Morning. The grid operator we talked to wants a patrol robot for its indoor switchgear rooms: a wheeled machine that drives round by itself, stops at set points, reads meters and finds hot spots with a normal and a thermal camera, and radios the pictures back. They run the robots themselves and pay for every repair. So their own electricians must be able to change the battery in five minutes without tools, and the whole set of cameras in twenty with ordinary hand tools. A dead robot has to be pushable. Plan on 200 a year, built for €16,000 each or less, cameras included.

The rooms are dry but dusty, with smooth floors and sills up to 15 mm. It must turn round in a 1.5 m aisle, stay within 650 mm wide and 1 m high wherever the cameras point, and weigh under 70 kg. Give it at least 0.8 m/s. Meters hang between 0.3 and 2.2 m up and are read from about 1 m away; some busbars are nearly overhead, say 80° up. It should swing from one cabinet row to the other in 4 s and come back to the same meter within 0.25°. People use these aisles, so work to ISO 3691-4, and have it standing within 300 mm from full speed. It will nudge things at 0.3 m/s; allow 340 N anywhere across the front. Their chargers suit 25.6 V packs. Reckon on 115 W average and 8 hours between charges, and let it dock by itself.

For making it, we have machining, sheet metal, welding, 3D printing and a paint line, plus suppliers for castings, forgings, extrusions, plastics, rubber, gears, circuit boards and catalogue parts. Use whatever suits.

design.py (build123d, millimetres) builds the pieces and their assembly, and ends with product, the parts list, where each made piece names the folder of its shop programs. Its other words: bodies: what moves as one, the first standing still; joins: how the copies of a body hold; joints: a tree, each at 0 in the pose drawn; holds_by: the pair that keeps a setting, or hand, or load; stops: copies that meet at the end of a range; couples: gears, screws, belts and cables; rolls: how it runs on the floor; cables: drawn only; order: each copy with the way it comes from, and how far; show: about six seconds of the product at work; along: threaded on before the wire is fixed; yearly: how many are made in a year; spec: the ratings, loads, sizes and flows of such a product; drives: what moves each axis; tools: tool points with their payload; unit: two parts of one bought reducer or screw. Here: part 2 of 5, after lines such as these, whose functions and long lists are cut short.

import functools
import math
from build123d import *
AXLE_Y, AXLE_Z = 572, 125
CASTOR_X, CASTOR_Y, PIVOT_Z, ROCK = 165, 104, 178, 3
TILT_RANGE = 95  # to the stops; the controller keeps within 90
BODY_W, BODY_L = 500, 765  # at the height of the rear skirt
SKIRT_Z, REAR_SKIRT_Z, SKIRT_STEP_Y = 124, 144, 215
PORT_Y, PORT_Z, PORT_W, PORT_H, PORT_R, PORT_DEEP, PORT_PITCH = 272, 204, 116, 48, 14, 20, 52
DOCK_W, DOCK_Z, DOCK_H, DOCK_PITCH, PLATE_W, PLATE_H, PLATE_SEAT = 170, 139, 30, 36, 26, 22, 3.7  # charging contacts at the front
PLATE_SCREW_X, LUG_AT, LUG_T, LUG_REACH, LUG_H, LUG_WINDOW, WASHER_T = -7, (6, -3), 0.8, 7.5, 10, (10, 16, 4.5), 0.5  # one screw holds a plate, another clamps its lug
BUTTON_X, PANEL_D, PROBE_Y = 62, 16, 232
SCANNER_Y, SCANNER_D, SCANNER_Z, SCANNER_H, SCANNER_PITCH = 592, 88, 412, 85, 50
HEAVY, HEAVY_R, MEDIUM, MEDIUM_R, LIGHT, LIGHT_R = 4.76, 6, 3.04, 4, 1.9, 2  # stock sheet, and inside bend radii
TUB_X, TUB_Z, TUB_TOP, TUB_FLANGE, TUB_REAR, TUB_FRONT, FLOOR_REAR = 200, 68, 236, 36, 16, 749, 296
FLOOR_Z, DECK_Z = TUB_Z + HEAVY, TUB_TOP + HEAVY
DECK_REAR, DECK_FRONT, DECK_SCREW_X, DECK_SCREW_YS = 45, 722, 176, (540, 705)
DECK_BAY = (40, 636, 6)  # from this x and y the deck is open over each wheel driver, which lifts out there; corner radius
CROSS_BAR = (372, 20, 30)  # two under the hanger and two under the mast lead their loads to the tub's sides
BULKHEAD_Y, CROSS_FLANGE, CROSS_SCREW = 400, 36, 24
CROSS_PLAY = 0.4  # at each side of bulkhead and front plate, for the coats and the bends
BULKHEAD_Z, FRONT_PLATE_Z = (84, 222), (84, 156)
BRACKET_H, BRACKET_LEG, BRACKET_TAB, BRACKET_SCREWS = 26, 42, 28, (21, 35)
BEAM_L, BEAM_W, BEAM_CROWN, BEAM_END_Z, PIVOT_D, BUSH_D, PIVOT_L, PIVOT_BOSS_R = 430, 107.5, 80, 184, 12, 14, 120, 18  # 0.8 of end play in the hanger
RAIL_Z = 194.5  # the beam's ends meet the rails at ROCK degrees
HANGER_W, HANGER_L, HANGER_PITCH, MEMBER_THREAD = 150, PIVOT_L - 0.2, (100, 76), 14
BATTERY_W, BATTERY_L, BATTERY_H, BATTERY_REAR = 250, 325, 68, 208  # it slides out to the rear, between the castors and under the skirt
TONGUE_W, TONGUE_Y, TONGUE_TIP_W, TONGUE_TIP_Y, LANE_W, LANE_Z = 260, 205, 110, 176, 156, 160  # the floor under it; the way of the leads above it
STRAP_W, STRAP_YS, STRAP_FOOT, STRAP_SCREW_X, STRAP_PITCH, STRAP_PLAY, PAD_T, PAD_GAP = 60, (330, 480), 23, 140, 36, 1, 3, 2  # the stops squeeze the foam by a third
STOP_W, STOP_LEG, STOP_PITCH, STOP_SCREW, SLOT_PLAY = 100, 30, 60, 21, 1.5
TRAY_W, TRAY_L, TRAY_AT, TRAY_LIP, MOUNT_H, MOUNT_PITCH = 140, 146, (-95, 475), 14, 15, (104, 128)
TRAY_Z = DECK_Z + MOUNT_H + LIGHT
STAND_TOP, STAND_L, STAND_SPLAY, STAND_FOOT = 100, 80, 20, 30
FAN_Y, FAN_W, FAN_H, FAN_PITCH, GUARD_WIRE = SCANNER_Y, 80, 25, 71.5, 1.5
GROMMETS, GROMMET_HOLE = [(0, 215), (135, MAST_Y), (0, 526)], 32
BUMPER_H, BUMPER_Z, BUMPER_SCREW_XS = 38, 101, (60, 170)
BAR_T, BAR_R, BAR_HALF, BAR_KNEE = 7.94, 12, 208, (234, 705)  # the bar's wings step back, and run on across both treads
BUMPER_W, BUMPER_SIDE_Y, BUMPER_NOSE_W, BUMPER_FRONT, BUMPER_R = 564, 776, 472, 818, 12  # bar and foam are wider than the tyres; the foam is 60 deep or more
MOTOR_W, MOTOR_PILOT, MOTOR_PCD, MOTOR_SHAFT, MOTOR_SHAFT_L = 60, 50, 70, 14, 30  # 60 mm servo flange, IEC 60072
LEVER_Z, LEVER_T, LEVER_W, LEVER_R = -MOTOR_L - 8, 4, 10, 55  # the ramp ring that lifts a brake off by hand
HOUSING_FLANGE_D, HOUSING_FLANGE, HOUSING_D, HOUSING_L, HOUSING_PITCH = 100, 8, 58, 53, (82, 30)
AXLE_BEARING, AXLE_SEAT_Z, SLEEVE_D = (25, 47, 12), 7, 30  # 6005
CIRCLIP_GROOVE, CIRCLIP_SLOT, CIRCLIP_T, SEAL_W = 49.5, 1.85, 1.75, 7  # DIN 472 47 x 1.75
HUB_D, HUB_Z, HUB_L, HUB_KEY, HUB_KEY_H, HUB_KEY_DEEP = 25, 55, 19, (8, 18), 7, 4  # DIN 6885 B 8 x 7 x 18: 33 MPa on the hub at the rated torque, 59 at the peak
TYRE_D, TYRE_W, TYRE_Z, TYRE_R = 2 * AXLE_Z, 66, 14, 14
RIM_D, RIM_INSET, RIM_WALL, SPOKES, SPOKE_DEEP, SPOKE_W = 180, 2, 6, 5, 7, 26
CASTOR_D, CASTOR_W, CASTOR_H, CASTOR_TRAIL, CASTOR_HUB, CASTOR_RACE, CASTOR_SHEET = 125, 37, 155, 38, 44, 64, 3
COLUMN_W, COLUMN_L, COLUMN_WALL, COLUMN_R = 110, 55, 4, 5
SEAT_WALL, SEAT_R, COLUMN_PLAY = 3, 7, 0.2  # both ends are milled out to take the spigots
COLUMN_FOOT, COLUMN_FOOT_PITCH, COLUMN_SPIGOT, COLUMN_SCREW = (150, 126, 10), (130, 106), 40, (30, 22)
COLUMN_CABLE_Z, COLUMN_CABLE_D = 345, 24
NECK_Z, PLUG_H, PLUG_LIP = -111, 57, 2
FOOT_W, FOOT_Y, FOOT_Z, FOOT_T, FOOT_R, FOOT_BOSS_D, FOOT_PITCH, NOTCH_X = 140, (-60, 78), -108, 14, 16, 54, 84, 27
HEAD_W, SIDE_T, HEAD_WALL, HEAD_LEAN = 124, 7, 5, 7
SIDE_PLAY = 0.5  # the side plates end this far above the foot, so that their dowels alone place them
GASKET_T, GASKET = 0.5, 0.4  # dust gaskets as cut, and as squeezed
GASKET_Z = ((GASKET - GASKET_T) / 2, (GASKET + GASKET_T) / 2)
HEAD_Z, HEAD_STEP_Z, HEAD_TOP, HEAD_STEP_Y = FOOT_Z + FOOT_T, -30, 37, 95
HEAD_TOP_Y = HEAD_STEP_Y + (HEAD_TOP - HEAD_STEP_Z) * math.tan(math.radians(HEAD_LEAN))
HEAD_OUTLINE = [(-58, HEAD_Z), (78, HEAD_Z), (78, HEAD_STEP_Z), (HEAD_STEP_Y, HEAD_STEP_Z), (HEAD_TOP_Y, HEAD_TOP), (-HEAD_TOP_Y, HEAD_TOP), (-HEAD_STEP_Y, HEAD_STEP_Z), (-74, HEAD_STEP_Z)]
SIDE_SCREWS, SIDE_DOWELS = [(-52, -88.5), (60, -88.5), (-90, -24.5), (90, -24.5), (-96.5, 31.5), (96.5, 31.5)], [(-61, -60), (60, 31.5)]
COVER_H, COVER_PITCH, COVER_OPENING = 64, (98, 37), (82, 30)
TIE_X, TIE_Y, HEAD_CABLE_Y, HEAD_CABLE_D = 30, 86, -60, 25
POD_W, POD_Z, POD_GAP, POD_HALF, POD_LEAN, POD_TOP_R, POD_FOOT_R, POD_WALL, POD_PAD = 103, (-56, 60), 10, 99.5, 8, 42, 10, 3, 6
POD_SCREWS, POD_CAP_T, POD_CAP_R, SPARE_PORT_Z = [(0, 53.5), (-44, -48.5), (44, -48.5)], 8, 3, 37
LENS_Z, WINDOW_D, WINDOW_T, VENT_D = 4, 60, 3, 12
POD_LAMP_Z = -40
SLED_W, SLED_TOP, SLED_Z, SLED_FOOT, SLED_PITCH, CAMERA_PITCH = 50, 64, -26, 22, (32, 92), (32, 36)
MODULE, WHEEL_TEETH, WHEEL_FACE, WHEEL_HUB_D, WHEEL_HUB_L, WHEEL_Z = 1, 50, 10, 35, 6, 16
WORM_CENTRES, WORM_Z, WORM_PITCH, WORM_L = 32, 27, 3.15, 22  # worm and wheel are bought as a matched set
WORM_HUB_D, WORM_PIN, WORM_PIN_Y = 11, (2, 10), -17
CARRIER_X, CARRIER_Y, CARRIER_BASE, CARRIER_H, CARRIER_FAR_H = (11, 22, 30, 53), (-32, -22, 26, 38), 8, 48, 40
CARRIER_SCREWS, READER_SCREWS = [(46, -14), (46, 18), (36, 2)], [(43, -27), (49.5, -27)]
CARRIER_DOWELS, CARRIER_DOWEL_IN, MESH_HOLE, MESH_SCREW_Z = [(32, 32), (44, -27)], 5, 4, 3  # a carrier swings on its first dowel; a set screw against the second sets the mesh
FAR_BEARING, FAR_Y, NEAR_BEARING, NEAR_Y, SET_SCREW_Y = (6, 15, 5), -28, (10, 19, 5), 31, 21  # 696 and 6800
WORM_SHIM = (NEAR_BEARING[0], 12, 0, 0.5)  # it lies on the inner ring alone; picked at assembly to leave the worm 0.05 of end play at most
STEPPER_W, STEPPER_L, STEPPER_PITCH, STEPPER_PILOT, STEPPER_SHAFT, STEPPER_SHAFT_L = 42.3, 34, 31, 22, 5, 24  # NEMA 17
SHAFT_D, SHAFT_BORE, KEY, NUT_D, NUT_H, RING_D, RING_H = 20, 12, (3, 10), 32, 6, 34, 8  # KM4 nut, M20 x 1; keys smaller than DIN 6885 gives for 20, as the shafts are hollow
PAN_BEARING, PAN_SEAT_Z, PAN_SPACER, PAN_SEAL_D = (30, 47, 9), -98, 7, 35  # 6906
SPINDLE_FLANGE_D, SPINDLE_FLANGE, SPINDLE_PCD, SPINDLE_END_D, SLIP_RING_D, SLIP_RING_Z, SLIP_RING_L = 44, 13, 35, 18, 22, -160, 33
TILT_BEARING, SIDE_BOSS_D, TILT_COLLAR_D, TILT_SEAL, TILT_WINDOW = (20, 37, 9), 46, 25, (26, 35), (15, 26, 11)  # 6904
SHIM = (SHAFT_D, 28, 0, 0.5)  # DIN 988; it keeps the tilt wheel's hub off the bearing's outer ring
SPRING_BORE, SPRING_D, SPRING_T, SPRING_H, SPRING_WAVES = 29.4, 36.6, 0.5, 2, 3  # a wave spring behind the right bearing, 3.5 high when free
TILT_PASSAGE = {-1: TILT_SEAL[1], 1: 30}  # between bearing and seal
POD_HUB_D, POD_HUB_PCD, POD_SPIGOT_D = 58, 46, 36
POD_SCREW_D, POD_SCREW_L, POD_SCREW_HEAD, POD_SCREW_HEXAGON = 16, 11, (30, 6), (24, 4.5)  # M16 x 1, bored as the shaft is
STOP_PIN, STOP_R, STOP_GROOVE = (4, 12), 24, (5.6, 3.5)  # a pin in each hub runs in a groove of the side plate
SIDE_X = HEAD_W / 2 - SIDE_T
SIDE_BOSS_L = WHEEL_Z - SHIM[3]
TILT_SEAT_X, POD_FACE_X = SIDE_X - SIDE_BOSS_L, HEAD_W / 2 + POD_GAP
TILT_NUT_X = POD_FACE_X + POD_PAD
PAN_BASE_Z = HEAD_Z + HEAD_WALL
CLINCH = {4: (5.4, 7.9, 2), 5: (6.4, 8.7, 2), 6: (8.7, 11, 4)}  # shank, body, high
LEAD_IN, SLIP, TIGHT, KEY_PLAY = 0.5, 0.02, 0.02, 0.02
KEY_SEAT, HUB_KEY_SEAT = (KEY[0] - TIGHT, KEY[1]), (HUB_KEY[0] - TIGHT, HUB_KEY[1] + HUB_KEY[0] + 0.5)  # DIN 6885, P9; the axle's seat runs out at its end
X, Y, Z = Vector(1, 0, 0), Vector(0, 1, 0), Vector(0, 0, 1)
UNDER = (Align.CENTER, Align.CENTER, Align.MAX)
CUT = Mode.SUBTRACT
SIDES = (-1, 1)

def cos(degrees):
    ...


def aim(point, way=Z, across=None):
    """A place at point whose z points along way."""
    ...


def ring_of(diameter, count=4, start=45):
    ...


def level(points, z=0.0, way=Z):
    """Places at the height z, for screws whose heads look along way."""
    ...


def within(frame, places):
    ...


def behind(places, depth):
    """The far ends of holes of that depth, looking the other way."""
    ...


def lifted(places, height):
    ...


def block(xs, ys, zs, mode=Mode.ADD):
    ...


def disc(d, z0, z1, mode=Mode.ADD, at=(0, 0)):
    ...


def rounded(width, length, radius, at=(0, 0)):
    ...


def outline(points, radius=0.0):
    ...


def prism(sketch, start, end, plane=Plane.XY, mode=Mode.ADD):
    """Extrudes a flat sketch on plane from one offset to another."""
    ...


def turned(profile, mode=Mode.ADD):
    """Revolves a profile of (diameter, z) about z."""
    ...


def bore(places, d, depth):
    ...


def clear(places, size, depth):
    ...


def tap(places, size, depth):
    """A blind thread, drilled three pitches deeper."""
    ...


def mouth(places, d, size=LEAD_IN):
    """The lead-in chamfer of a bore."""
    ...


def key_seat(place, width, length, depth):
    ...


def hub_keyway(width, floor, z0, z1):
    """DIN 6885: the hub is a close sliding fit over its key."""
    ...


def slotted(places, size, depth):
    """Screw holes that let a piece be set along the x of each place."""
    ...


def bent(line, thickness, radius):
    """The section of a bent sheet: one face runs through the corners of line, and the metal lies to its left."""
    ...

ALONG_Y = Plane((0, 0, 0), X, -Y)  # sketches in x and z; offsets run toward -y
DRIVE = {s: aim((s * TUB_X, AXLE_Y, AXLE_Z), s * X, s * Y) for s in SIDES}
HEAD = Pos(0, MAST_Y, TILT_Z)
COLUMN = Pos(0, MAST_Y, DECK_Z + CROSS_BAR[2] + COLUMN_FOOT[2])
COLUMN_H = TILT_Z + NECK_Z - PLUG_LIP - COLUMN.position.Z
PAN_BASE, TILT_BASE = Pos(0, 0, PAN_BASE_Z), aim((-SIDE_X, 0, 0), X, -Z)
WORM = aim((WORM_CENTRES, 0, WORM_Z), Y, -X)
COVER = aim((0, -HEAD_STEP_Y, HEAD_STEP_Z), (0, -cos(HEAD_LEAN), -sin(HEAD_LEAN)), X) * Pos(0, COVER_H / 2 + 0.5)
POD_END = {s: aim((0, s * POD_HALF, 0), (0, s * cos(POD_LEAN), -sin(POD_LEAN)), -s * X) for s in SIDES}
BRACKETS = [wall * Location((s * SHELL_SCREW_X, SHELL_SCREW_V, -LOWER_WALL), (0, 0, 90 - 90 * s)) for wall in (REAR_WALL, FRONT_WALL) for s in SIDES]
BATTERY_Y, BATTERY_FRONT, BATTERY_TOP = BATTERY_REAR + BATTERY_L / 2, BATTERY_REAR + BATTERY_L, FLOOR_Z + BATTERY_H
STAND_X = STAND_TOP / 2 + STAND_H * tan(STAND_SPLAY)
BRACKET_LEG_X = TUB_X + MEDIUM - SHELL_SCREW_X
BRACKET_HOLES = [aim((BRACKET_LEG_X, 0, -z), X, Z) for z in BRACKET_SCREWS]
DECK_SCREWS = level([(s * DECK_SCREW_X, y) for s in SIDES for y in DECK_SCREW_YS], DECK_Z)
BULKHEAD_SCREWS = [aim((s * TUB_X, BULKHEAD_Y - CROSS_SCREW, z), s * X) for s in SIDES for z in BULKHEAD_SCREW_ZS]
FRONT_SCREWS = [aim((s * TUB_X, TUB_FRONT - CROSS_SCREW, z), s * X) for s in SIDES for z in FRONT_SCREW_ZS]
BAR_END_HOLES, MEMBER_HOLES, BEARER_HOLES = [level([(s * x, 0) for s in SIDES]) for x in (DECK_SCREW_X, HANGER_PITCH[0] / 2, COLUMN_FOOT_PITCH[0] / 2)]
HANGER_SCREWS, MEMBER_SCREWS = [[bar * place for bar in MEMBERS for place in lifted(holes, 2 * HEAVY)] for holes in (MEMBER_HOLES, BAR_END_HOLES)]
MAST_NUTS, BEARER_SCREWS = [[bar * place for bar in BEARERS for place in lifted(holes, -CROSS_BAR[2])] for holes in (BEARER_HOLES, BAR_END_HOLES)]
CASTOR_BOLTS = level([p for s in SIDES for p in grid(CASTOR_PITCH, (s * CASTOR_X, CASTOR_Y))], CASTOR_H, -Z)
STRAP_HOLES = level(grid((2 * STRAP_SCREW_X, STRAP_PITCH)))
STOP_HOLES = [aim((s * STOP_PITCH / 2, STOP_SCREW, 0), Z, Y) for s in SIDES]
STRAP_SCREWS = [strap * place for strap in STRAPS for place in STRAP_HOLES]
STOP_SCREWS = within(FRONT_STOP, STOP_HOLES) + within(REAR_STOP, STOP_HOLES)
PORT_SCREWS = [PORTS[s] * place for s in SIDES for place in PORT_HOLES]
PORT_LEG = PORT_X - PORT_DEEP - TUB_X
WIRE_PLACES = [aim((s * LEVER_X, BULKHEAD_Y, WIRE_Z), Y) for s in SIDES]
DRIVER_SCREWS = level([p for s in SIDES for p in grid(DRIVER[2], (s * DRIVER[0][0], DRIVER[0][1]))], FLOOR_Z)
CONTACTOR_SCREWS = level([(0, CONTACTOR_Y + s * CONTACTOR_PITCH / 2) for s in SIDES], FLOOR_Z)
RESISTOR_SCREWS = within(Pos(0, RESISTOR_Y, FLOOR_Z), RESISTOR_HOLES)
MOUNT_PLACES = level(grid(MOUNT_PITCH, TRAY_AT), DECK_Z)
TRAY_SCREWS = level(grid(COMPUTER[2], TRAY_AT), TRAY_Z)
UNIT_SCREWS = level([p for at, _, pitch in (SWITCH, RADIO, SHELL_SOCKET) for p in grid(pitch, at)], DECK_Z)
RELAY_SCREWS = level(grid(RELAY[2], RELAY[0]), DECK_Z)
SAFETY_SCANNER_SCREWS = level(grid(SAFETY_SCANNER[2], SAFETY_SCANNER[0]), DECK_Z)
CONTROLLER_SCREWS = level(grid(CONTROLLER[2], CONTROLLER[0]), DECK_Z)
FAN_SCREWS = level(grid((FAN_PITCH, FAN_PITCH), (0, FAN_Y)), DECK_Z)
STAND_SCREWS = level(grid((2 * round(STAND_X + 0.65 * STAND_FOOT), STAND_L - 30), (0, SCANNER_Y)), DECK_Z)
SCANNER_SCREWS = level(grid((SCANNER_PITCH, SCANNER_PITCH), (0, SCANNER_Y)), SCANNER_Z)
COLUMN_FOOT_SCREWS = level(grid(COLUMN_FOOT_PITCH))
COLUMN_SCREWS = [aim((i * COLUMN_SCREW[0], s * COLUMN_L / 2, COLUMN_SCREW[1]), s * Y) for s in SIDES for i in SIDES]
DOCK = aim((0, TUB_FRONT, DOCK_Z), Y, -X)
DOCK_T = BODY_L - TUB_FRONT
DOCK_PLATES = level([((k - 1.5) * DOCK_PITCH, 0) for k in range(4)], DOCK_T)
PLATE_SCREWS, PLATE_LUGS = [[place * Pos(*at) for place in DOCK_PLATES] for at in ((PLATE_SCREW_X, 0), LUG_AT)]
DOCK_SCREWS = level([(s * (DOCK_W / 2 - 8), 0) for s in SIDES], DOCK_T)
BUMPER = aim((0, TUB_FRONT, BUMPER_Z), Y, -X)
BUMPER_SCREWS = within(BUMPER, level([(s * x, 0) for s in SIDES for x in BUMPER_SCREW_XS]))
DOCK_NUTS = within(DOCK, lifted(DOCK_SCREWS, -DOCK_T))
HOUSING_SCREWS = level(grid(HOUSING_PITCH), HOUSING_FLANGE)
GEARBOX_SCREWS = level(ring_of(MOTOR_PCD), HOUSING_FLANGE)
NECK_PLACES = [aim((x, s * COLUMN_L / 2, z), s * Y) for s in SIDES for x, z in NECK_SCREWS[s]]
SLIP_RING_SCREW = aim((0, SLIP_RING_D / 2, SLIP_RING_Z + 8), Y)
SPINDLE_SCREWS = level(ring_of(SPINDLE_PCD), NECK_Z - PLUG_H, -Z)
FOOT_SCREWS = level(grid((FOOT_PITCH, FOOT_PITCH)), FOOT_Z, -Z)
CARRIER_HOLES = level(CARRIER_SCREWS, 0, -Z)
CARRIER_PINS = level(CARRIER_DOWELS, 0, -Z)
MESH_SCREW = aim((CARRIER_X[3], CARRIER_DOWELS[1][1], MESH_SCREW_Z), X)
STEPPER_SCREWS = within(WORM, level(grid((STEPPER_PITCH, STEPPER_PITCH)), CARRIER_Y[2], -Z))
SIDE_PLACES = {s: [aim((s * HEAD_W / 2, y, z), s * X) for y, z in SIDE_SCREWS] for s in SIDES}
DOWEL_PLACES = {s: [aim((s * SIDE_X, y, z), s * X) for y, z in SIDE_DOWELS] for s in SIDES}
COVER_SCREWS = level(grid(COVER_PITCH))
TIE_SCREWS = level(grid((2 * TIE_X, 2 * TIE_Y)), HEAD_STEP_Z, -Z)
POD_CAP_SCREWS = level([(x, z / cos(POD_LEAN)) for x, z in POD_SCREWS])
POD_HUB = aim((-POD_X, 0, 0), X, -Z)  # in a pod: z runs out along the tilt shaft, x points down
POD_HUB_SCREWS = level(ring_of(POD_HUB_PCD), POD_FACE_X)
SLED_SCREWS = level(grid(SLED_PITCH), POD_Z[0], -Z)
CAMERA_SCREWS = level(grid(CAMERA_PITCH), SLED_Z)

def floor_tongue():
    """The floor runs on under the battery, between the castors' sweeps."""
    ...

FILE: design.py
def make_chassis_tub():
    inner = TUB_X - TUB_FLANGE
    across = (-TUB_X, TUB_X)
    with BuildPart() as tub:
        prism(bent([(-inner, TUB_TOP), (-TUB_X, TUB_TOP), (-TUB_X, TUB_Z), (TUB_X, TUB_Z), (TUB_X, TUB_TOP), (inner, TUB_TOP)], HEAVY, HEAVY_R), -TUB_FRONT, -TUB_REAR, ALONG_Y)
        hook_y, hook_z = CASTOR_Y - BEAM_W / 2 - 3, REAR_SKIRT_Z + 6
        prism(outline([(0, 0), (FLOOR_REAR, 0), (FLOOR_REAR, TUB_Z + 24), (CASTOR_Y + BEAM_W / 2 + 10, RAIL_Z), (hook_y, RAIL_Z), (hook_y, hook_z), (0, hook_z)]), *across, Plane.YZ, CUT)
        for ys in ((0, DECK_REAR), (DECK_FRONT, BODY_L)):
            block(across, ys, (TUB_TOP - 16, TUB_TOP), CUT)
        prism(floor_tongue(), TUB_Z, FLOOR_Z)
        prism(rounded(MOTOR_W + 1, MOTOR_W + 1, 4, (AXLE_Y, AXLE_Z)), *across, Plane.YZ, CUT)
        prism(rounded(LEVER_W + 4, LEVER_R + 7, 4, (AXLE_Y, AXLE_Z + (LEVER_R + 7) / 2)), *across, Plane.YZ, CUT)
        prism(rounded(PORT_PITCH + 24, 22, 10, (PORT_Y, PORT_Z)), *across, Plane.YZ, CUT)
        prism(rounded(90, 60, 20, (BULKHEAD_Y + 60, 165)), *across, Plane.YZ, CUT)
        for s in SIDES:
            bore(within(DRIVE[s], lifted(HOUSING_SCREWS, -HOUSING_FLANGE)), CLINCH[6][0], HEAVY)
        bore(lifted(DECK_SCREWS + BEARER_SCREWS, -HEAVY) + STRAP_SCREWS + STOP_SCREWS, CLINCH[5][0], HEAVY)
        clear(lifted(MEMBER_SCREWS, -HEAVY), 6, HEAVY)
        clear(BULKHEAD_SCREWS + FRONT_SCREWS, 5, HEAVY)
        bore(DRIVER_SCREWS + CONTACTOR_SCREWS + lifted(PORT_SCREWS, -PORT_LEG) + [frame * place for frame in BRACKETS for place in lifted(BRACKET_HOLES, -MEDIUM)], 4, HEAVY)
        bore(RESISTOR_SCREWS, 3, HEAVY)
    return tub.part


def cross_plate(y, zs, screws):
    """A wall between the tub's sides, with its face at y and its flanges to the rear."""
    x = TUB_X - HEAVY - CROSS_PLAY
    prism(bent([(x, y - CROSS_FLANGE), (x, y), (-x, y), (-x, y - CROSS_FLANGE)], MEDIUM, MEDIUM_R), *zs)
    bore(lifted(screws, -HEAVY - CROSS_PLAY), CLINCH[5][0], MEDIUM)


def make_bulkhead():
    """It bridges the battery and its leads; the sheaths of the two brake wires end in adjusters on it."""
    with BuildPart() as wall:
        cross_plate(BULKHEAD_Y, BULKHEAD_Z, BULKHEAD_SCREWS)
        for width, top, radius in ((BATTERY_W + 6, BATTERY_TOP + 3, 4), (LANE_W, LANE_Z + 8, 8)):
            prism(rounded(width, top, radius, (0, top / 2)), -BULKHEAD_Y, MEDIUM - BULKHEAD_Y, ALONG_Y, CUT)
        bore(WIRE_PLACES, CLINCH[6][0], MEDIUM)
    return wall.part


def make_front_plate():
    with BuildPart() as wall:
        cross_plate(TUB_FRONT, FRONT_PLATE_Z, FRONT_SCREWS)
        bore(DOCK_NUTS, CLINCH[4][0], MEDIUM)
        bore(BUMPER_SCREWS, CLINCH[5][0], MEDIUM)
        bore(within(DOCK, lifted(DOCK_PLATES, -DOCK_T)), 20, MEDIUM)
        bore([BUMPER], 20, MEDIUM)
    return wall.part


def make_deck():
    with BuildPart() as deck:
        prism(rounded(2 * TUB_X, DECK_FRONT - DECK_REAR, 10, (0, (DECK_FRONT + DECK_REAR) / 2)), TUB_TOP, DECK_Z)
        (x0, y0, radius), x1 = DECK_BAY, TUB_X - TUB_FLANGE
        for s in SIDES:
            prism(rounded(x1 - x0, BODY_L - y0, radius, (s * (x0 + x1) / 2, (y0 + BODY_L) / 2)), TUB_TOP, DECK_Z, mode=CUT)
        for x, length in ((0, 76), (14, 68), (28, 46)):  # the fan's grille
            for s in {-x, x}:
                prism(rounded(8, length, 3.5, (s, FAN_Y)), TUB_TOP, DECK_Z, mode=CUT)
        bore(level(GROMMETS, DECK_Z), GROMMET_HOLE, HEAVY)
        clear(DECK_SCREWS + BEARER_SCREWS, 5, HEAVY)
        clear(HANGER_SCREWS + MEMBER_SCREWS, 6, HEAVY)
        clear(RELAY_SCREWS + SAFETY_SCANNER_SCREWS, 4, HEAVY)
        clear(UNIT_SCREWS, 3, HEAVY)
        bore(MAST_NUTS, CLINCH[6][0], HEAVY)
        bore(MOUNT_PLACES + FAN_SCREWS + STAND_SCREWS, 4, HEAVY)
        bore(CONTROLLER_SCREWS, 3, HEAVY)
    return deck.part


def make_cross_member():
    """Passes through the hanger and under both flanges of the tub; the screws come down through the deck."""
    with BuildPart() as member:
        Box(*CROSS_BAR, align=UNDER)
        tap(MEMBER_HOLES + BAR_END_HOLES, 6, MEMBER_THREAD)
    return member.part


def make_mast_bearer():
    """Lies on the deck from one side of the tub to the other, under the column's foot."""
    with BuildPart() as bearer:
        Box(*CROSS_BAR, align=UNDER)
        clear(BEARER_HOLES, 6, CROSS_BAR[2])
        clear(BAR_END_HOLES, 5, CROSS_BAR[2])
    return bearer.part


def make_shell_bracket():
    with BuildPart() as bracket:
        prism(bent([(BRACKET_LEG_X, -BRACKET_LEG), (BRACKET_LEG_X, 0), (BRACKET_LEG_X - BRACKET_TAB, 0)], MEDIUM, MEDIUM_R), -BRACKET_H / 2, BRACKET_H / 2, ALONG_Y)
        bore([Location()], CLINCH[4][0], MEDIUM)
        slotted(BRACKET_HOLES, 4, MEDIUM)
    return bracket.part


def make_castor_beam():
    half, top = BEAM_W / 2, PIVOT_Z + PIVOT_BOSS_R
    with BuildPart() as beam:
        prism(bent([(CASTOR_Y - half, top), (CASTOR_Y - half, CASTOR_H), (CASTOR_Y + half, CASTOR_H), (CASTOR_Y + half, top)], HEAVY, HEAVY_R), -BEAM_L / 2, BEAM_L / 2, Plane.YZ)
        for s in SIDES:
            prism(outline([(s * BEAM_CROWN / 2, top), (s * (CASTOR_X - 25), BEAM_END_Z), (s * BEAM_L, BEAM_END_Z), (s * BEAM_L, top)]), -BODY_L, 0, ALONG_Y, CUT)
        clear(CASTOR_BOLTS, 8, HEAVY)
        bore([aim((0, 0, PIVOT_Z), -Y)], BUSH_D, BODY_L)
    return beam.part


def make_beam_hanger():
    half, low = HANGER_L / 2, PIVOT_Z - PIVOT_BOSS_R
    with BuildPart() as hanger:
        prism(bent([(CASTOR_Y + half, low), (CASTOR_Y + half, TUB_TOP), (CASTOR_Y - half, TUB_TOP), (CASTOR_Y - half, low)], HEAVY, HEAVY_R), -HANGER_W / 2, HANGER_W / 2, Plane.YZ)
        for s in SIDES:
            prism(outline([(s * PIVOT_BOSS_R, low), (s * HANGER_W / 2, low), (s * HANGER_W / 2, TUB_TOP - 32)]), -BODY_L, 0, ALONG_Y, CUT)
        clear(lifted(HANGER_SCREWS, -HEAVY), 6, HEAVY)
        bore([aim((0, 0, PIVOT_Z), -Y)], PIVOT_D, BODY_L)
    return hanger.part


def make_battery_strap():
    """A hoop that the battery slides through."""
    x, top = BATTERY_W / 2 + STRAP_PLAY, BATTERY_H + STRAP_PLAY
    with BuildPart() as strap:
        prism(bent([(-x - STRAP_FOOT, 0), (-x, 0), (-x, top), (x, top), (x, 0), (x + STRAP_FOOT, 0)], LIGHT, LIGHT_R), -STRAP_W / 2, STRAP_W / 2, ALONG_Y)
        clear(lifted(STRAP_HOLES, LIGHT), 5, LIGHT)
    return strap.part


def make_battery_pad():
    with BuildPart() as pad:
        prism(rounded(STOP_W - 10, STOP_LEG - 12, 3), 0, PAD_T)
    return pad.part


def make_battery_stop():
    with BuildPart() as stop:
        prism(bent([(0, STOP_LEG), (0, 0), (STOP_LEG, 0)], MEDIUM, MEDIUM_R), -STOP_W / 2, STOP_W / 2, Plane.YZ)
        slotted(lifted(STOP_HOLES, MEDIUM), 5, MEDIUM)
    return stop.part


def make_electronics_tray():
    (left, right), y, z = [TRAY_AT[0] + s * TRAY_W / 2 for s in SIDES], TRAY_AT[1], TRAY_Z - LIGHT
    with BuildPart() as tray:
        prism(bent([(left, z + TRAY_LIP), (left, z), (right, z), (right, z + TRAY_LIP)], LIGHT, LIGHT_R), -y - TRAY_L / 2, TRAY_L / 2 - y, ALONG_Y)
        clear(lifted(MOUNT_PLACES, MOUNT_H + LIGHT), 4, LIGHT)
        clear(TRAY_SCREWS, 3, LIGHT)
    return tray.part


def make_scanner_stand():
    x, z = STAND_TOP / 2, SCANNER_Z - MEDIUM
    with BuildPart() as stand:
        prism(bent([(-STAND_X - STAND_FOOT, DECK_Z), (-STAND_X, DECK_Z), (-x, z), (x, z), (STAND_X, DECK_Z), (STAND_X + STAND_FOOT, DECK_Z)], MEDIUM, MEDIUM_R), -SCANNER_Y - STAND_L / 2, STAND_L / 2 - SCANNER_Y, ALONG_Y)
        clear(lifted(STAND_SCREWS, MEDIUM) + SCANNER_SCREWS, 4, MEDIUM)
        bore([Pos(0, SCANNER_Y, SCANNER_Z)], 26, MEDIUM)
    return stand.part


def bar_section():
    half = [(BUMPER_W / 2, BAR_KNEE[1]), BAR_KNEE, (BAR_HALF, TUB_FRONT)]
    return bent([*[(-x, y) for x, y in half], *half[::-1]], BAR_T, BAR_R)


def make_bumper_bar():
    """Screwed flat on the front plate; its middle bears on the ends of the tub's sides too."""
    with BuildPart() as bar:
        prism(bar_section(), BUMPER_Z - BUMPER_H / 2, BUMPER_Z + BUMPER_H / 2)
        clear(lifted(BUMPER_SCREWS, BAR_T), 5, BAR_T)
        bore(lifted([BUMPER], BAR_T), 8, BAR_T)
    return bar.part


def lug_window():
    return rounded(*LUG_WINDOW, (LUG_AT[0], 0))


def make_dock_block():
    with BuildPart() as piece:
        prism(rounded(DOCK_W, DOCK_H, 3), 0, DOCK_T)
        for place in DOCK_PLATES:
            prism(rounded(PLATE_W + 0.4, PLATE_H + 0.4, 3.5), -PLATE_SEAT, 0, place, CUT)
            prism(lug_window(), -DOCK_T, 0, place, CUT)
        clear(PLATE_SCREWS + DOCK_SCREWS, 4, DOCK_T)
        bore(DOCK_SCREWS, 8, 6)
        bore(behind(PLATE_SCREWS, DOCK_T), 9, 7)
    return piece.part


PLATE_THREADS = level([(PLATE_SCREW_X, 0), LUG_AT], HEAVY)


def make_charge_plate():
    with BuildPart() as plate:
        prism(rounded(PLATE_W, PLATE_H, 3.5), 0, HEAVY)
        bore(PLATE_THREADS, 4, HEAVY)
    return plate.part


# ---- Drive wheels
AXLE_END = HUB_Z + HUB_L - 0.5
CIRCLIP_Z = AXLE_SEAT_Z + 3 * AXLE_BEARING[2]
HOUSING_OUTSIDE = [(HOUSING_D - 2, HOUSING_L), (HOUSING_D, HOUSING_L - 1), (HOUSING_D, HOUSING_FLANGE), (HOUSING_FLANGE_D - 1, HOUSING_FLANGE), (HOUSING_FLANGE_D, HOUSING_FLANGE - 0.5), (HOUSING_FLANGE_D, 0.5), (HOUSING_FLANGE_D - 1, 0)]
HOUSING_SEAT = [(AXLE_BEARING[1] + 2, HOUSING_L), (AXLE_BEARING[1] - TIGHT, HOUSING_L - 1), (AXLE_BEARING[1] - TIGHT, AXLE_SEAT_Z), (AXLE_BEARING[1] - 5, AXLE_SEAT_Z)]
HOUSING_PILOT = [(MOTOR_PILOT + 1, 0), (MOTOR_PILOT, 0.5), (MOTOR_PILOT, 3.5), (AXLE_BEARING[1] - 5, 3.5)]


def make_axle_housing():
    with BuildPart() as housing:
        turned([*HOUSING_OUTSIDE, *HOUSING_PILOT, *HOUSING_SEAT[::-1]])
        disc(CIRCLIP_GROOVE, CIRCLIP_Z, CIRCLIP_Z + CIRCLIP_SLOT, CUT)
        clear(HOUSING_SCREWS, 6, HOUSING_FLANGE)
        clear(GEARBOX_SCREWS, 5, HOUSING_FLANGE)
    return housing.part


AXLE_START = AXLE_SEAT_Z - 3
AXLE_OUTSIDE = [(HUB_D - 1, AXLE_END), (HUB_D - SLIP, AXLE_END - 0.5), (HUB_D - SLIP, CIRCLIP_Z + 2), (AXLE_BEARING[0], CIRCLIP_Z + 1), (AXLE_BEARING[0], AXLE_SEAT_Z), (SLEEVE_D, AXLE_SEAT_Z), (SLEEVE_D, AXLE_START)]
HUB_KEY_PLACE = aim((HUB_D / 2, 0, HUB_Z + HUB_L / 2), X, Z)
SOCKET_DEEP, SOCKET_KEY = 32, (5, 21, 9.3)  # DIN 6885 keyway for the gearbox's shaft: wide, long, floor from the axis


def make_axle():
    with BuildPart() as axle:
        turned([(0, AXLE_END), *AXLE_OUTSIDE, (0, AXLE_START)])
        disc(MOTOR_SHAFT + SLIP, AXLE_START, AXLE_START + SOCKET_DEEP, CUT)
        mouth([aim((0, 0, AXLE_START), -Z)], MOTOR_SHAFT)
        block((0, SOCKET_KEY[2]), (-SOCKET_KEY[0] / 2, SOCKET_KEY[0] / 2), (AXLE_START, AXLE_START + SOCKET_KEY[1]), CUT)
        tap([Pos(0, 0, AXLE_END)], 8, 20)
        key_seat(HUB_KEY_PLACE, *HUB_KEY_SEAT, HUB_KEY_DEEP)
    return axle.part


def sleeve_profile(inside, outside, length):
    """Outside and inside of a plain ring with broken edges."""
    return [(outside - 0.6, length), (outside, length - 0.3), (outside, 0.3), (outside - 0.6, 0)], [(inside + 0.6, length), (inside, length - 0.3), (inside, 0)]


def sleeve(*sizes):
    outside, inside = sleeve_profile(*sizes)
    with BuildPart() as ring:
        turned([*outside, *inside[::-1]])
    return ring.part


AXLE_SLEEVE = (AXLE_BEARING[0] + 0.05, SLEEVE_D, AXLE_BEARING[2])
PAN_SLEEVE = (PAN_BEARING[0] + 0.05, PAN_SEAL_D, PAN_SPACER)


def make_axle_sleeve():
    return sleeve(*AXLE_SLEEVE)


RIM_Z = (TYRE_Z + RIM_INSET, TYRE_Z + TYRE_W - RIM_INSET)
RIM_BORE = RIM_D - 2 * RIM_WALL
RIM_OUTSIDE = [(RIM_D - 2, RIM_Z[1]), (RIM_D, RIM_Z[1] - 1), (RIM_D, RIM_Z[0] + 1), (RIM_D - 2, RIM_Z[0])]
RIM_DISH = [(RIM_BORE, RIM_Z[1]), (RIM_BORE - 10, HUB_Z + HUB_L), (HUB_D + 1, HUB_Z + HUB_L), (HUB_D, HUB_Z + HUB_L - 0.5)]
RIM_HOLLOW = [(RIM_BORE + 2, RIM_Z[0]), (RIM_BORE, RIM_Z[0] + 1), (RIM_BORE, HUB_Z), (HUB_D + 1, HUB_Z), (HUB_D, HUB_Z + 0.5)]


RIM_FIELD, HUB_KEYWAY_R = (52, RIM_BORE - 18), HUB_D / 2 + 3.3


def rim_windows():
    with BuildSketch() as windows:
        Circle(RIM_BORE / 2 - 15)
        Circle(36, mode=CUT)
        with PolarLocations(0, SPOKES, 8):
            Rectangle(RIM_D, SPOKE_W, align=(Align.MIN, Align.CENTER), mode=CUT)
        fillet(windows.vertices(), 7)
    return windows.sketch


def make_wheel_rim():
    face = HUB_Z + HUB_L
    with BuildPart() as rim:
        turned([*RIM_OUTSIDE, *RIM_HOLLOW, *RIM_DISH[::-1]])
        prism(annulus(*RIM_FIELD), face - SPOKE_DEEP, face, mode=CUT)
        prism(rim_windows(), HUB_Z, face, mode=CUT)
        hub_keyway(HUB_KEY[0], HUB_KEYWAY_R, HUB_Z, face)
    return rim.part


def make_tyre():
    with BuildPart() as tyre:
        with BuildSketch(Plane.XZ) as section:
            low, high = RIM_Z[0] + 1, RIM_Z[1] - 1
            Polygon((RIM_D / 2, low), (RIM_D / 2 + 8, TYRE_Z), (TYRE_D / 2, TYRE_Z), (TYRE_D / 2, TYRE_Z + TYRE_W), (RIM_D / 2 + 8, TYRE_Z + TYRE_W), (RIM_D / 2, high), align=None)
            fillet(section.vertices().group_by(Axis.X)[-1], TYRE_R)
        revolve(axis=Axis.Z)
    return tyre.part


# ---- Column
def column_seat(play=0.0):
    return rounded(COLUMN_W - 2 * SEAT_WALL - play, COLUMN_L - 2 * SEAT_WALL - play, SEAT_R)


def column_core():
    return column_seat(COLUMN_PLAY)


SPIGOT_FACE, SEAT_DEEP = SEAT_WALL + COLUMN_PLAY / 2, (COLUMN_SPIGOT + 1, PLUG_H - PLUG_LIP + 1)
FOOT_WINDOW, PLUG_POCKET, PLUG_POCKET_X, PLUG_POCKET_DEEP = (84, 28, 10), (21, 38, 7), 37, 36


def make_column():
    with BuildPart() as column:
        prism(rounded(COLUMN_W, COLUMN_L, COLUMN_R), 0, COLUMN_H)
        prism(rounded(COLUMN_W - 2 * COLUMN_WALL, COLUMN_L - 2 * COLUMN_WALL, COLUMN_R - COLUMN_WALL), 0, COLUMN_H, mode=CUT)
        prism(column_seat(), 0, SEAT_DEEP[0], mode=CUT)
        prism(column_seat(), COLUMN_H - SEAT_DEEP[1], COLUMN_H, mode=CUT)
        clear(COLUMN_SCREWS, 5, COLUMN_WALL)
        clear(within(COLUMN.inverse() * HEAD, NECK_PLACES), 4, COLUMN_WALL)
        bore([aim((0, s * COLUMN_L / 2, COLUMN_CABLE_Z - COLUMN.position.Z), s * Y) for s in SIDES], COLUMN_CABLE_D, COLUMN_WALL)
    return column.part

def make_column_foot():
    width, length, thick = COLUMN_FOOT
    with BuildPart() as foot:
        prism(rounded(width, length, 10), -thick, 0)
        prism(column_core(), 0, COLUMN_SPIGOT)
        chamfer(foot.faces().sort_by(Axis.Z)[-1].edges(), 1)
        prism(rounded(*FOOT_WINDOW), -thick, COLUMN_SPIGOT, mode=CUT)
        clear(COLUMN_FOOT_SCREWS, 6, thick)
        bore(lifted(COLUMN_SCREWS, -SPIGOT_FACE), 5, 12)
    return foot.part


def make_column_plug():
    """Carries the pan spindle and the slip ring; the head lifts off with it once its six screws are out."""
    low = NECK_Z - PLUG_H
    with BuildPart() as plug:
        prism(rounded(COLUMN_W, COLUMN_L, COLUMN_R), NECK_Z - PLUG_LIP, NECK_Z)
        prism(column_core(), low, NECK_Z - PLUG_LIP)
        chamfer(plug.faces().sort_by(Axis.Z)[0].edges(), 1)
        for s in SIDES:
            prism(rounded(*PLUG_POCKET, (s * PLUG_POCKET_X, 0)), low, low + PLUG_POCKET_DEEP, mode=CUT)
        disc(SPINDLE_FLANGE_D + 0.05, NECK_Z - SPINDLE_FLANGE, NECK_Z, CUT)
        mouth([Pos(0, 0, NECK_Z)], SPINDLE_FLANGE_D)
        disc(SLIP_RING_D + 0.1, low, NECK_Z, CUT)
        clear(SPINDLE_SCREWS, 4, PLUG_H)
        tap(lifted(NECK_PLACES, -SPIGOT_FACE), 4, 6.5)
        bore(lifted([SLIP_RING_SCREW], 20), 4, 22)
    return plug.part


# ---- Pan and tilt
PAN_WHEEL_Z = PAN_BASE_Z + WHEEL_Z
PAN_NUT_Z = PAN_WHEEL_Z + WHEEL_HUB_L + WHEEL_FACE
RING_Z = CARRIER_FAR_H
RELIEF_D, RELIEF_W = 18.4, 2
SPINDLE_TOP = PAN_BASE_Z + RING_Z + RING_H + 1
SPINDLE_MOUTH_R = 2  # the slip ring's leads sweep round the bore's mouth as the head turns
SPINDLE_OUTSIDE = [
    (SPINDLE_END_D - 1, SPINDLE_TOP), (SPINDLE_END_D, SPINDLE_TOP - 0.5), (SPINDLE_END_D, PAN_BASE_Z + RING_Z), (SHAFT_D - 1.4, PAN_BASE_Z + RING_Z), (SHAFT_D - SLIP, PAN_BASE_Z + RING_Z - 0.7),
    (SHAFT_D - SLIP, PAN_WHEEL_Z - 0.5), (PAN_BEARING[0] - 1, PAN_WHEEL_Z - 0.5), (PAN_BEARING[0], PAN_WHEEL_Z - 1), (PAN_BEARING[0], PAN_SEAT_Z), (PAN_SEAL_D - 0.6, PAN_SEAT_Z), (PAN_SEAL_D, PAN_SEAT_Z - 1),
    (PAN_SEAL_D, NECK_Z), (SPINDLE_FLANGE_D, NECK_Z), (SPINDLE_FLANGE_D, NECK_Z - SPINDLE_FLANGE + 0.5), (SPINDLE_FLANGE_D - 1, NECK_Z - SPINDLE_FLANGE)]
WHEEL_KEY_PLACE = aim((SHAFT_D / 2, 0, WHEEL_Z + 7), X, Z)
HUB_KEY_X, KEY_DEEP, KEYWAY_R = TILT_NUT_X - POD_SCREW_L - 10, 1.8, SHAFT_D / 2 + 1.4


def make_pan_spindle():
    low = NECK_Z - SPINDLE_FLANGE
    with BuildPart() as spindle:
        turned([(SHAFT_BORE, SPINDLE_TOP), *SPINDLE_OUTSIDE, (SHAFT_BORE, low)])
        fillet(spindle.edges().group_by(Axis.Z)[-1].sort_by(SortBy.RADIUS)[0], SPINDLE_MOUTH_R)
        prism(annulus(RELIEF_D, SHAFT_D + 1), PAN_NUT_Z - RELIEF_W - 0.5, PAN_NUT_Z - 0.5, mode=CUT)
        key_seat(PAN_BASE * WHEEL_KEY_PLACE, *KEY_SEAT, KEY_DEEP)
        tap(level(ring_of(SPINDLE_PCD), low, -Z), 4, 7.5)
    return spindle.part


def annulus(inside, outside):
    with BuildSketch() as sketch:
        Circle(outside / 2)
        Circle(inside / 2, mode=CUT)
    return sketch.sketch


def make_pan_spacer():
    return sleeve(*PAN_SLEEVE)


FOOT_COUNTERBORE, FOOT_BOSS_Z, NOTCH, NOTCH_H = 4.5, PAN_WHEEL_Z + 3, (9, 20, 4), 6


def foot_outline():
    return rounded(FOOT_W, FOOT_Y[1] - FOOT_Y[0], FOOT_R, (0, sum(FOOT_Y) / 2))


def make_head_foot():
    bore_d = PAN_BEARING[1]
    with BuildPart() as foot:
        prism(foot_outline(), FOOT_Z, HEAD_Z)
        disc(FOOT_BOSS_D, HEAD_Z, FOOT_BOSS_Z)
        chamfer(foot.faces().sort_by(Axis.Z)[-1].edges(), LEAD_IN)
        disc(bore_d - TIGHT, FOOT_Z, PAN_WHEEL_Z, CUT)
        disc(bore_d - 4, PAN_WHEEL_Z, 0, CUT)
        disc(CIRCLIP_GROOVE, PAN_SEAT_Z - CIRCLIP_SLOT, PAN_SEAT_Z, CUT)
        mouth([aim((0, 0, FOOT_Z), -Z)], bore_d)
        screws = FOOT_SCREWS + within(Pos(0, 0, FOOT_Z), CARRIER_HOLES)
        clear(screws, 4, FOOT_T)
        bore(screws, 8, FOOT_COUNTERBORE)
        bore(within(Pos(0, 0, FOOT_Z), CARRIER_PINS), DOWEL_D - TIGHT, FOOT_T)
        for s in SIDES:  # drip notches
            prism(rounded(*NOTCH, (s * NOTCH_X, FOOT_Y[0])), FOOT_Z, FOOT_Z + NOTCH_H, mode=CUT)
    return foot.part


def head_section(hollow=True):
    with BuildSketch() as section:
        add(outline(HEAD_OUTLINE, 4))
        if hollow:
            with BuildSketch(mode=Mode.PRIVATE) as room:
                Polygon(*HEAD_OUTLINE, align=None)
                offset(amount=-HEAD_WALL, kind=Kind.INTERSECTION)
                with Locations(*SIDE_SCREWS, *SIDE_DOWELS):
                    Circle(4.5, mode=CUT)
            add(room.sketch.faces().sort_by(SortBy.AREA)[-1], mode=CUT)
    return section.sketch


HEAD_HALF = SIDE_X - GASKET
DOWEL_D, DOWEL_L, DOWEL_DEEP = 3, 10, 6.5
PAN_DOWEL_L, TILT_DOWEL_L = FOOT_T + HEAD_WALL + CARRIER_DOWEL_IN, SIDE_T + CARRIER_DOWEL_IN


def make_head_body():
    """A length of extruded profile, closed by the side plates."""
    with BuildPart() as body:
        prism(head_section(), -HEAD_HALF, HEAD_HALF, Plane.YZ)
        disc(FOOT_BOSS_D + 0.2, HEAD_Z, PAN_BASE_Z, CUT)
        bore(lifted(FOOT_SCREWS, -FOOT_T), 4, HEAD_WALL)
        clear(within(Pos(0, 0, HEAD_Z), CARRIER_HOLES + CARRIER_PINS), 4, HEAD_WALL)
        clear(TIE_SCREWS, 4, HEAD_TOP - HEAD_STEP_Z)
        bore([Pos(0, HEAD_CABLE_Y, HEAD_TOP)], HEAD_CABLE_D, HEAD_WALL)
        prism(rounded(*COVER_OPENING, 6), -HEAD_WALL, 0, COVER, CUT)
        bore(within(COVER, COVER_SCREWS), 4, HEAD_WALL)
        for s in SIDES:
            tap(lifted(SIDE_PLACES[s], -SIDE_T - GASKET), 4, 10)
            bore(lifted(DOWEL_PLACES[s], -GASKET), DOWEL_D - TIGHT, DOWEL_DEEP)
    return body.part


def make_side_gasket():
    with BuildPart() as gasket:
        prism(head_section(), *GASKET_Z)
        clear(level(SIDE_SCREWS, GASKET_Z[1]), 4, GASKET_T)
        clear(level(SIDE_DOWELS, GASKET_Z[1]), 3, GASKET_T)
    return gasket.part


def stop_groove():
    """Under the tilt axis; the pin meets its round ends at the ends of the range."""
    half = TILT_RANGE - math.degrees((STOP_GROOVE[0] - STOP_PIN[0]) / 2 / STOP_R)
    with BuildSketch() as groove:
        SlotArc(CenterArc((0, 0), STOP_R, -90 - half, 2 * half, mode=Mode.PRIVATE), STOP_GROOVE[0])
    return groove.sketch


TILT_SEAT = {-1: (TILT_BEARING[1] - TIGHT, TILT_BEARING[2]),
             1: (TILT_BEARING[1] + SLIP, TILT_BEARING[2] + SPRING_H)}  # the right bearing slides, and the spring holds the left one on its shoulder


def side_outline():
    with BuildSketch() as side:
        add(head_section(False))
        with Locations((0, HEAD_Z)):
            Rectangle(2 * HEAD_TOP_Y, 2 * SIDE_PLAY, mode=CUT)
    return side.sketch


def side_plate(s):
    inside, outside = aim((s * TILT_SEAT_X, 0, 0), -s * X), aim((s * HEAD_W / 2, 0, 0), s * X)
    with BuildPart() as plate:
        prism(side_outline(), s * SIDE_X, s * HEAD_W / 2, Plane.YZ)
        with Locations(inside):
            Cylinder(SIDE_BOSS_D / 2, SIDE_BOSS_L, align=UNDER)
        bore([inside], TILT_PASSAGE[s], SIDE_BOSS_L + SIDE_T)
        bore([inside], *TILT_SEAT[s])
        bore([outside], TILT_SEAL[1], SEAL_W)
        mouth([inside], TILT_BEARING[1])
        mouth([outside], TILT_SEAL[1])
        clear(SIDE_PLACES[s], 4, SIDE_T)
        bore(lifted(DOWEL_PLACES[s], SIDE_T), DOWEL_D + 0.03, SIDE_T)
        prism(stop_groove(), s * (HEAD_W / 2 - STOP_GROOVE[1]), s * HEAD_W / 2, Plane.YZ, CUT)
        if s < 0:
            clear(within(TILT_BASE, lifted(CARRIER_HOLES, SIDE_T)), 4, SIDE_T)
            bore(within(TILT_BASE, lifted(CARRIER_PINS, SIDE_T)), DOWEL_D - TIGHT, SIDE_T)
    return plate.part


def make_left_side_plate():
    return side_plate(-1)


def make_right_side_plate():
    return side_plate(1)


def make_service_cover():
    with BuildPart() as cover:
        prism(rounded(HEAD_W, COVER_H, 6), 0, MEDIUM)
        clear(lifted(COVER_SCREWS, MEDIUM), 4, MEDIUM)
    return cover.part


def make_cover_gasket():
    with BuildPart() as gasket:
        prism(rounded(2 * HEAD_HALF, COVER_H - 10, 5), *GASKET_Z)
        prism(rounded(*COVER_OPENING, 6), *GASKET_Z, mode=CUT)
        clear(lifted(COVER_SCREWS, GASKET_Z[1]), 4, GASKET_T)
    return gasket.part


WORM_PASSAGE = 16.5


def carrier_plan():
    (x0, x1, x2, x3), (y0, y1, y2, y3) = CARRIER_X, CARRIER_Y
    with BuildSketch() as plan:
        Polygon((x3, y0), (x3, y3), (x0, y3), (x0, y2), (x2, y2), (x2, y1), (x1, y1), (x1, y0), align=None)
        fillet([v for v in plan.vertices() if abs(v.X - x2) < 0.1], 7)
    return plan.sketch


def make_worm_carrier():
    x3, (y0, y1, y2, y3) = CARRIER_X[3], CARRIER_Y
    with BuildPart() as carrier:
        prism(carrier_plan(), 0, CARRIER_H)
        block((0, x3), (y1, y2), (CARRIER_BASE, CARRIER_H), CUT)
        block((0, x3), (y0, y1), (CARRIER_FAR_H, CARRIER_H), CUT)
        face = WORM * Pos(0, 0, y3)
        bore([face], FAR_BEARING[1] - 2.5, y3 - y0)
        bore([face], FAR_BEARING[1] - TIGHT / 2, y3 - FAR_Y)
        bore([face], WORM_PASSAGE, y3 - y2)
        bore([face], NEAR_BEARING[1] - TIGHT / 2, y3 - NEAR_Y)
        bore([face], STEPPER_PILOT + 0.05, 2)
        clear(STEPPER_SCREWS, 3, y3 - y2)
        clear(lifted(STEPPER_SCREWS[:1], y2 - y0), 3, y1 - y0)  # the key reaches a motor screw through here
        bore(CARRIER_HOLES, 4, CARRIER_BASE)
        bore(CARRIER_PINS[:1], DOWEL_D + SLIP, CARRIER_BASE)
        bore(CARRIER_PINS[1:], MESH_HOLE, CARRIER_BASE)
        bore([MESH_SCREW], 3, x3 - CARRIER_DOWELS[1][0])
        tap(level(READER_SCREWS, CARRIER_FAR_H), 3, 6)
    return carrier.part


WORM_COLLAR, WORM_END, WORM_SOCKET = 15, NEAR_Y + NEAR_BEARING[2] - 0.2, 23
WORM_SHOULDER = NEAR_Y - WORM_SHIM[3]
WORM_FAR = [(FAR_BEARING[0] - 0.6, FAR_Y), (FAR_BEARING[0], FAR_Y + 0.3), (FAR_BEARING[0], WORM_L / 2), (WORM_HUB_D, WORM_L / 2), (WORM_HUB_D, 17)]
WORM_NEAR = [(WORM_COLLAR, 17), (WORM_COLLAR, NEAR_Y - 1), (12.5, NEAR_Y - 1), (12.5, WORM_SHOULDER), (NEAR_BEARING[0], WORM_SHOULDER), (NEAR_BEARING[0], WORM_END - 0.3), (NEAR_BEARING[0] - 0.6, WORM_END)]
SET_SCREW_PLACE = aim((0, STEPPER_SHAFT / 2 - 0.5, SET_SCREW_Y), Y)
WORM_PIN_PLACE = aim((0, WORM_PIN[1] / 2, WORM_PIN_Y), Y)


def make_worm_shaft():
    """The worm sits between its shoulder and the far bearing, and is pinned to it; the motor's shaft goes into the other end."""
    with BuildPart() as shaft:
        turned([(0, FAR_Y), *WORM_FAR, *WORM_NEAR, (0, WORM_END)])
        bore([Pos(0, 0, WORM_END)], STEPPER_SHAFT + SLIP, WORM_SOCKET)
        bore(lifted([SET_SCREW_PLACE], 6), 4, 8)
        bore([WORM_PIN_PLACE], *WORM_PIN)
    return shaft.part


TILT_END = TILT_NUT_X - 0.5
TILT_COLLAR = (-TILT_SEAT_X + SHIM[3] + WHEEL_HUB_L + WHEEL_FACE, TILT_SEAT_X)
TILT_SHAFT = aim((0, 0, 0), X, -Z)  # as TILT_BASE, so that wheel and hubs have their keys in one line
WINDOW_PLACE = aim((-TILT_COLLAR_D / 2, 0, TILT_WINDOW[0]), -X, Z)
TILT_KEYS = [aim((SHAFT_D / 2, 0, z), X, Z) for z in (WHEEL_KEY_PLACE.position.Z - SIDE_X, -HUB_KEY_X, HUB_KEY_X)]


def tilt_journal(s):
    """From an end of the tilt shaft to its collar."""
    seat, collar = s * (TILT_SEAT_X + TILT_BEARING[2] + 1), TILT_COLLAR[s > 0]
    return [(SHAFT_D - 1, s * TILT_END), (SHAFT_D - SLIP, s * (TILT_END - 0.5)), (SHAFT_D - SLIP, seat + s), (SHAFT_D, seat), (SHAFT_D, collar), (TILT_COLLAR_D - 0.6, collar), (TILT_COLLAR_D, collar - s * 0.3)]


def make_tilt_shaft():
    with BuildPart() as shaft:
        turned([(SHAFT_BORE, -TILT_END), *tilt_journal(-1), *tilt_journal(1)[::-1], (SHAFT_BORE, TILT_END)])
        ends = [aim((0, 0, s * TILT_END), s * Z) for s in SIDES]
        bore(ends, POD_SCREW_D, POD_SCREW_L + 1)
        bore(ends, POD_SCREW_D - 1, POD_SCREW_L + 4)
        for place in TILT_KEYS:
            key_seat(place, *KEY_SEAT, KEY_DEEP)
        key_seat(WINDOW_PLACE, TILT_WINDOW[2], TILT_WINDOW[1], TILT_COLLAR_D / 2)  # the pods' cables go in here
    return shaft.part


POD_NOSE_X, POD_FLANGE_X, POD_COUNTERBORE = TILT_SEAT_X + TILT_BEARING[2], HEAD_W / 2 + 1, 4.4
POD_HUB_NOSE = [(TILT_SEAL[0] - 1, POD_NOSE_X), (TILT_SEAL[0], POD_NOSE_X + 1.5), (TILT_SEAL[0], POD_FLANGE_X), (POD_HUB_D - 1, POD_FLANGE_X), (POD_HUB_D, POD_FLANGE_X + 0.5), (POD_HUB_D, POD_FACE_X)]
POD_HUB_SPIGOT = [(POD_SPIGOT_D - 1.1, TILT_NUT_X), (POD_SPIGOT_D - 0.1, TILT_NUT_X - 0.5), (POD_SPIGOT_D - 0.1, POD_FACE_X), (POD_HUB_D, POD_FACE_X)]
POD_HUB_BORE = [(SHAFT_D + 1, POD_NOSE_X), (SHAFT_D, POD_NOSE_X + 0.5), (SHAFT_D, TILT_NUT_X)]
STOP_PIN_PLACE = aim((STOP_R, 0, POD_FLANGE_X), -Z)


def make_pod_hub():
    with BuildPart() as hub:
        turned([*POD_HUB_NOSE, *POD_HUB_SPIGOT[-2::-1], *POD_HUB_BORE[::-1]])
        screws = behind(POD_HUB_SCREWS, POD_FACE_X - POD_FLANGE_X)
        clear(screws, 4, POD_FACE_X - POD_FLANGE_X)
        bore(screws, 7.6, POD_COUNTERBORE)
        bore([STOP_PIN_PLACE], STOP_PIN[0] - TIGHT, POD_FACE_X - POD_FLANGE_X)
        hub_keyway(KEY[0], KEYWAY_R, POD_NOSE_X, TILT_NUT_X)
    return hub.part


POD_SCREW_OUTSIDE = [(POD_SCREW_D - 1.4, -POD_SCREW_L), (POD_SCREW_D, 0.7 - POD_SCREW_L), (POD_SCREW_D, 0), (POD_SCREW_HEAD[0], 0), POD_SCREW_HEAD]
POD_SCREW_RELIEF, POD_SCREW_MOUTH = POD_SCREW_D - 1.6, 1.5


def pod_screw_flats():
    with BuildSketch() as flats:
        RegularPolygon(POD_SCREW_HEXAGON[0] / 2, 6, major_radius=False)
    return flats.sketch


def make_pod_screw():
    """Clamps hub, bearing and wheel on the tilt shaft. It goes on over the camera's plug, and an open spanner turns it from the pod's end."""
    top = POD_SCREW_HEAD[1]
    with BuildPart() as screw:
        turned([(SHAFT_BORE, -POD_SCREW_L), *POD_SCREW_OUTSIDE, (SHAFT_BORE, top)])
        prism(annulus(POD_SCREW_RELIEF, POD_SCREW_D + 1), -RELIEF_W, 0, mode=CUT)
        disc(POD_SCREW_HEAD[0], top - POD_SCREW_HEXAGON[1], top, CUT)
        prism(pod_screw_flats(), top - POD_SCREW_HEXAGON[1], top)
        disc(SHAFT_BORE, 0, top, CUT)
        mouth([Pos(0, 0, top)], SHAFT_BORE, POD_SCREW_MOUTH)
    return screw.part


# ---- Camera pods
def pod_outline(inset=0.0, stretch=1.0):
    low, high = POD_Z[0] * stretch + inset, POD_Z[1] * stretch - inset
    with BuildSketch() as sketch:
        with Locations((0, (low + high) / 2)):
            Rectangle(POD_W - 2 * inset, high - low)
        fillet(sketch.vertices().group_by(Axis.Y)[-1], POD_TOP_R - inset)
        fillet(sketch.vertices().group_by(Axis.Y)[0], POD_FOOT_R - inset)
    return sketch.sketch


def pod_room(inset, stretch=1.0, pad=False):
    """The inside of a pod, round the ribs that take the caps' screws."""
    with BuildSketch() as room:
        add(pod_outline(inset, stretch))
        with Locations(*[(x, z * stretch) for x, z in POD_SCREWS]):
            Circle(2 + inset, mode=CUT)
        if pad:
            with Locations((-POD_W / 2, 0)):
                Rectangle(2 * POD_PAD, 2 * POD_W, mode=CUT)
    return room.sketch.faces().sort_by(SortBy.AREA)[-1]


def pod_section():
    with BuildSketch() as section:
        add(pod_outline())
        add(pod_room(POD_WALL, pad=True), mode=CUT)
    return section.sketch


def make_pod_tube():
    with BuildPart() as tube:
        prism(pod_section(), -2 * POD_HALF, 2 * POD_HALF, ALONG_Y)
        for s in SIDES:
            split(bisect_by=Plane(POD_END[s]), keep=Keep.BOTTOM)
            tap(within(POD_END[s], POD_CAP_SCREWS), 3, 8)
        bore([aim((-POD_W / 2, 0, 0), -X)], POD_SPIGOT_D, POD_PAD + 2)
        bore(within(POD_HUB, behind(POD_HUB_SCREWS, 0)), 4, POD_PAD + 2)
        bore([aim((POD_W / 2, 0, 0), X)], VENT_D, POD_WALL)
        clear(SLED_SCREWS, 3, POD_WALL)
    return tube.part


POD_STRETCH, POD_CAP_COUNTERBORE = 1 / cos(POD_LEAN), 3.2
SPARE_PORT_PLACE, POD_LAMP_PLACE = Pos(0, SPARE_PORT_Z, POD_CAP_T), Pos(0, POD_LAMP_Z, POD_CAP_T)


def pod_cap_hollow():
    return rounded(POD_W - 18, 68, 22, (0, -7))


def pod_cap(window=False, spare_port=False):
    with BuildPart() as cap:
        prism(pod_outline(0, POD_STRETCH), 0, POD_CAP_T)
        fillet(cap.faces().sort_by(Axis.Z)[-1].edges(), POD_CAP_R)
        screws = lifted(POD_CAP_SCREWS, POD_CAP_T)
        clear(screws, 3, POD_CAP_T)
        bore(screws, 6, POD_CAP_COUNTERBORE)
        if window:
            disc(WINDOW_D + 0.4, POD_CAP_T - WINDOW_T, POD_CAP_T, CUT, (0, LENS_Z))
            disc(WINDOW_D - 10, 0, POD_CAP_T, CUT, (0, LENS_Z))
            bore([POD_LAMP_PLACE], PANEL_D + 0.5, POD_CAP_T)
        else:
            prism(pod_cap_hollow(), 0, POD_CAP_T - 3, mode=CUT)
        if spare_port:
            bore([SPARE_PORT_PLACE], 5, POD_CAP_T)
    return cap.part


def make_pod_front_cap():
    return pod_cap(window=True)


def make_left_pod_rear_cap():
    return pod_cap(spare_port=True)


def make_right_pod_rear_cap():
    return pod_cap()


def make_pod_gasket():
    with BuildPart() as gasket:
        prism(pod_outline(0, POD_STRETCH), *GASKET_Z)
        prism(pod_room(POD_WALL, POD_STRETCH), *GASKET_Z, mode=CUT)
        clear(lifted(POD_CAP_SCREWS, GASKET_Z[1]), 3, GASKET_T)
    return gasket.part


def make_camera_sled():
    y, low, high = SLED_TOP / 2 - MEDIUM, POD_Z[0] + POD_WALL, SLED_Z - MEDIUM
    with BuildPart() as sled:
        prism(bent([(-y - SLED_FOOT, low), (-y, low), (-y, high), (y, high), (y, low), (y + SLED_FOOT, low)], MEDIUM, MEDIUM_R), -SLED_W / 2, SLED_W / 2, Plane.YZ)
        bore(lifted(SLED_SCREWS, -POD_WALL), 3, MEDIUM)
        clear(CAMERA_SCREWS, 3, MEDIUM)
    return sled.part
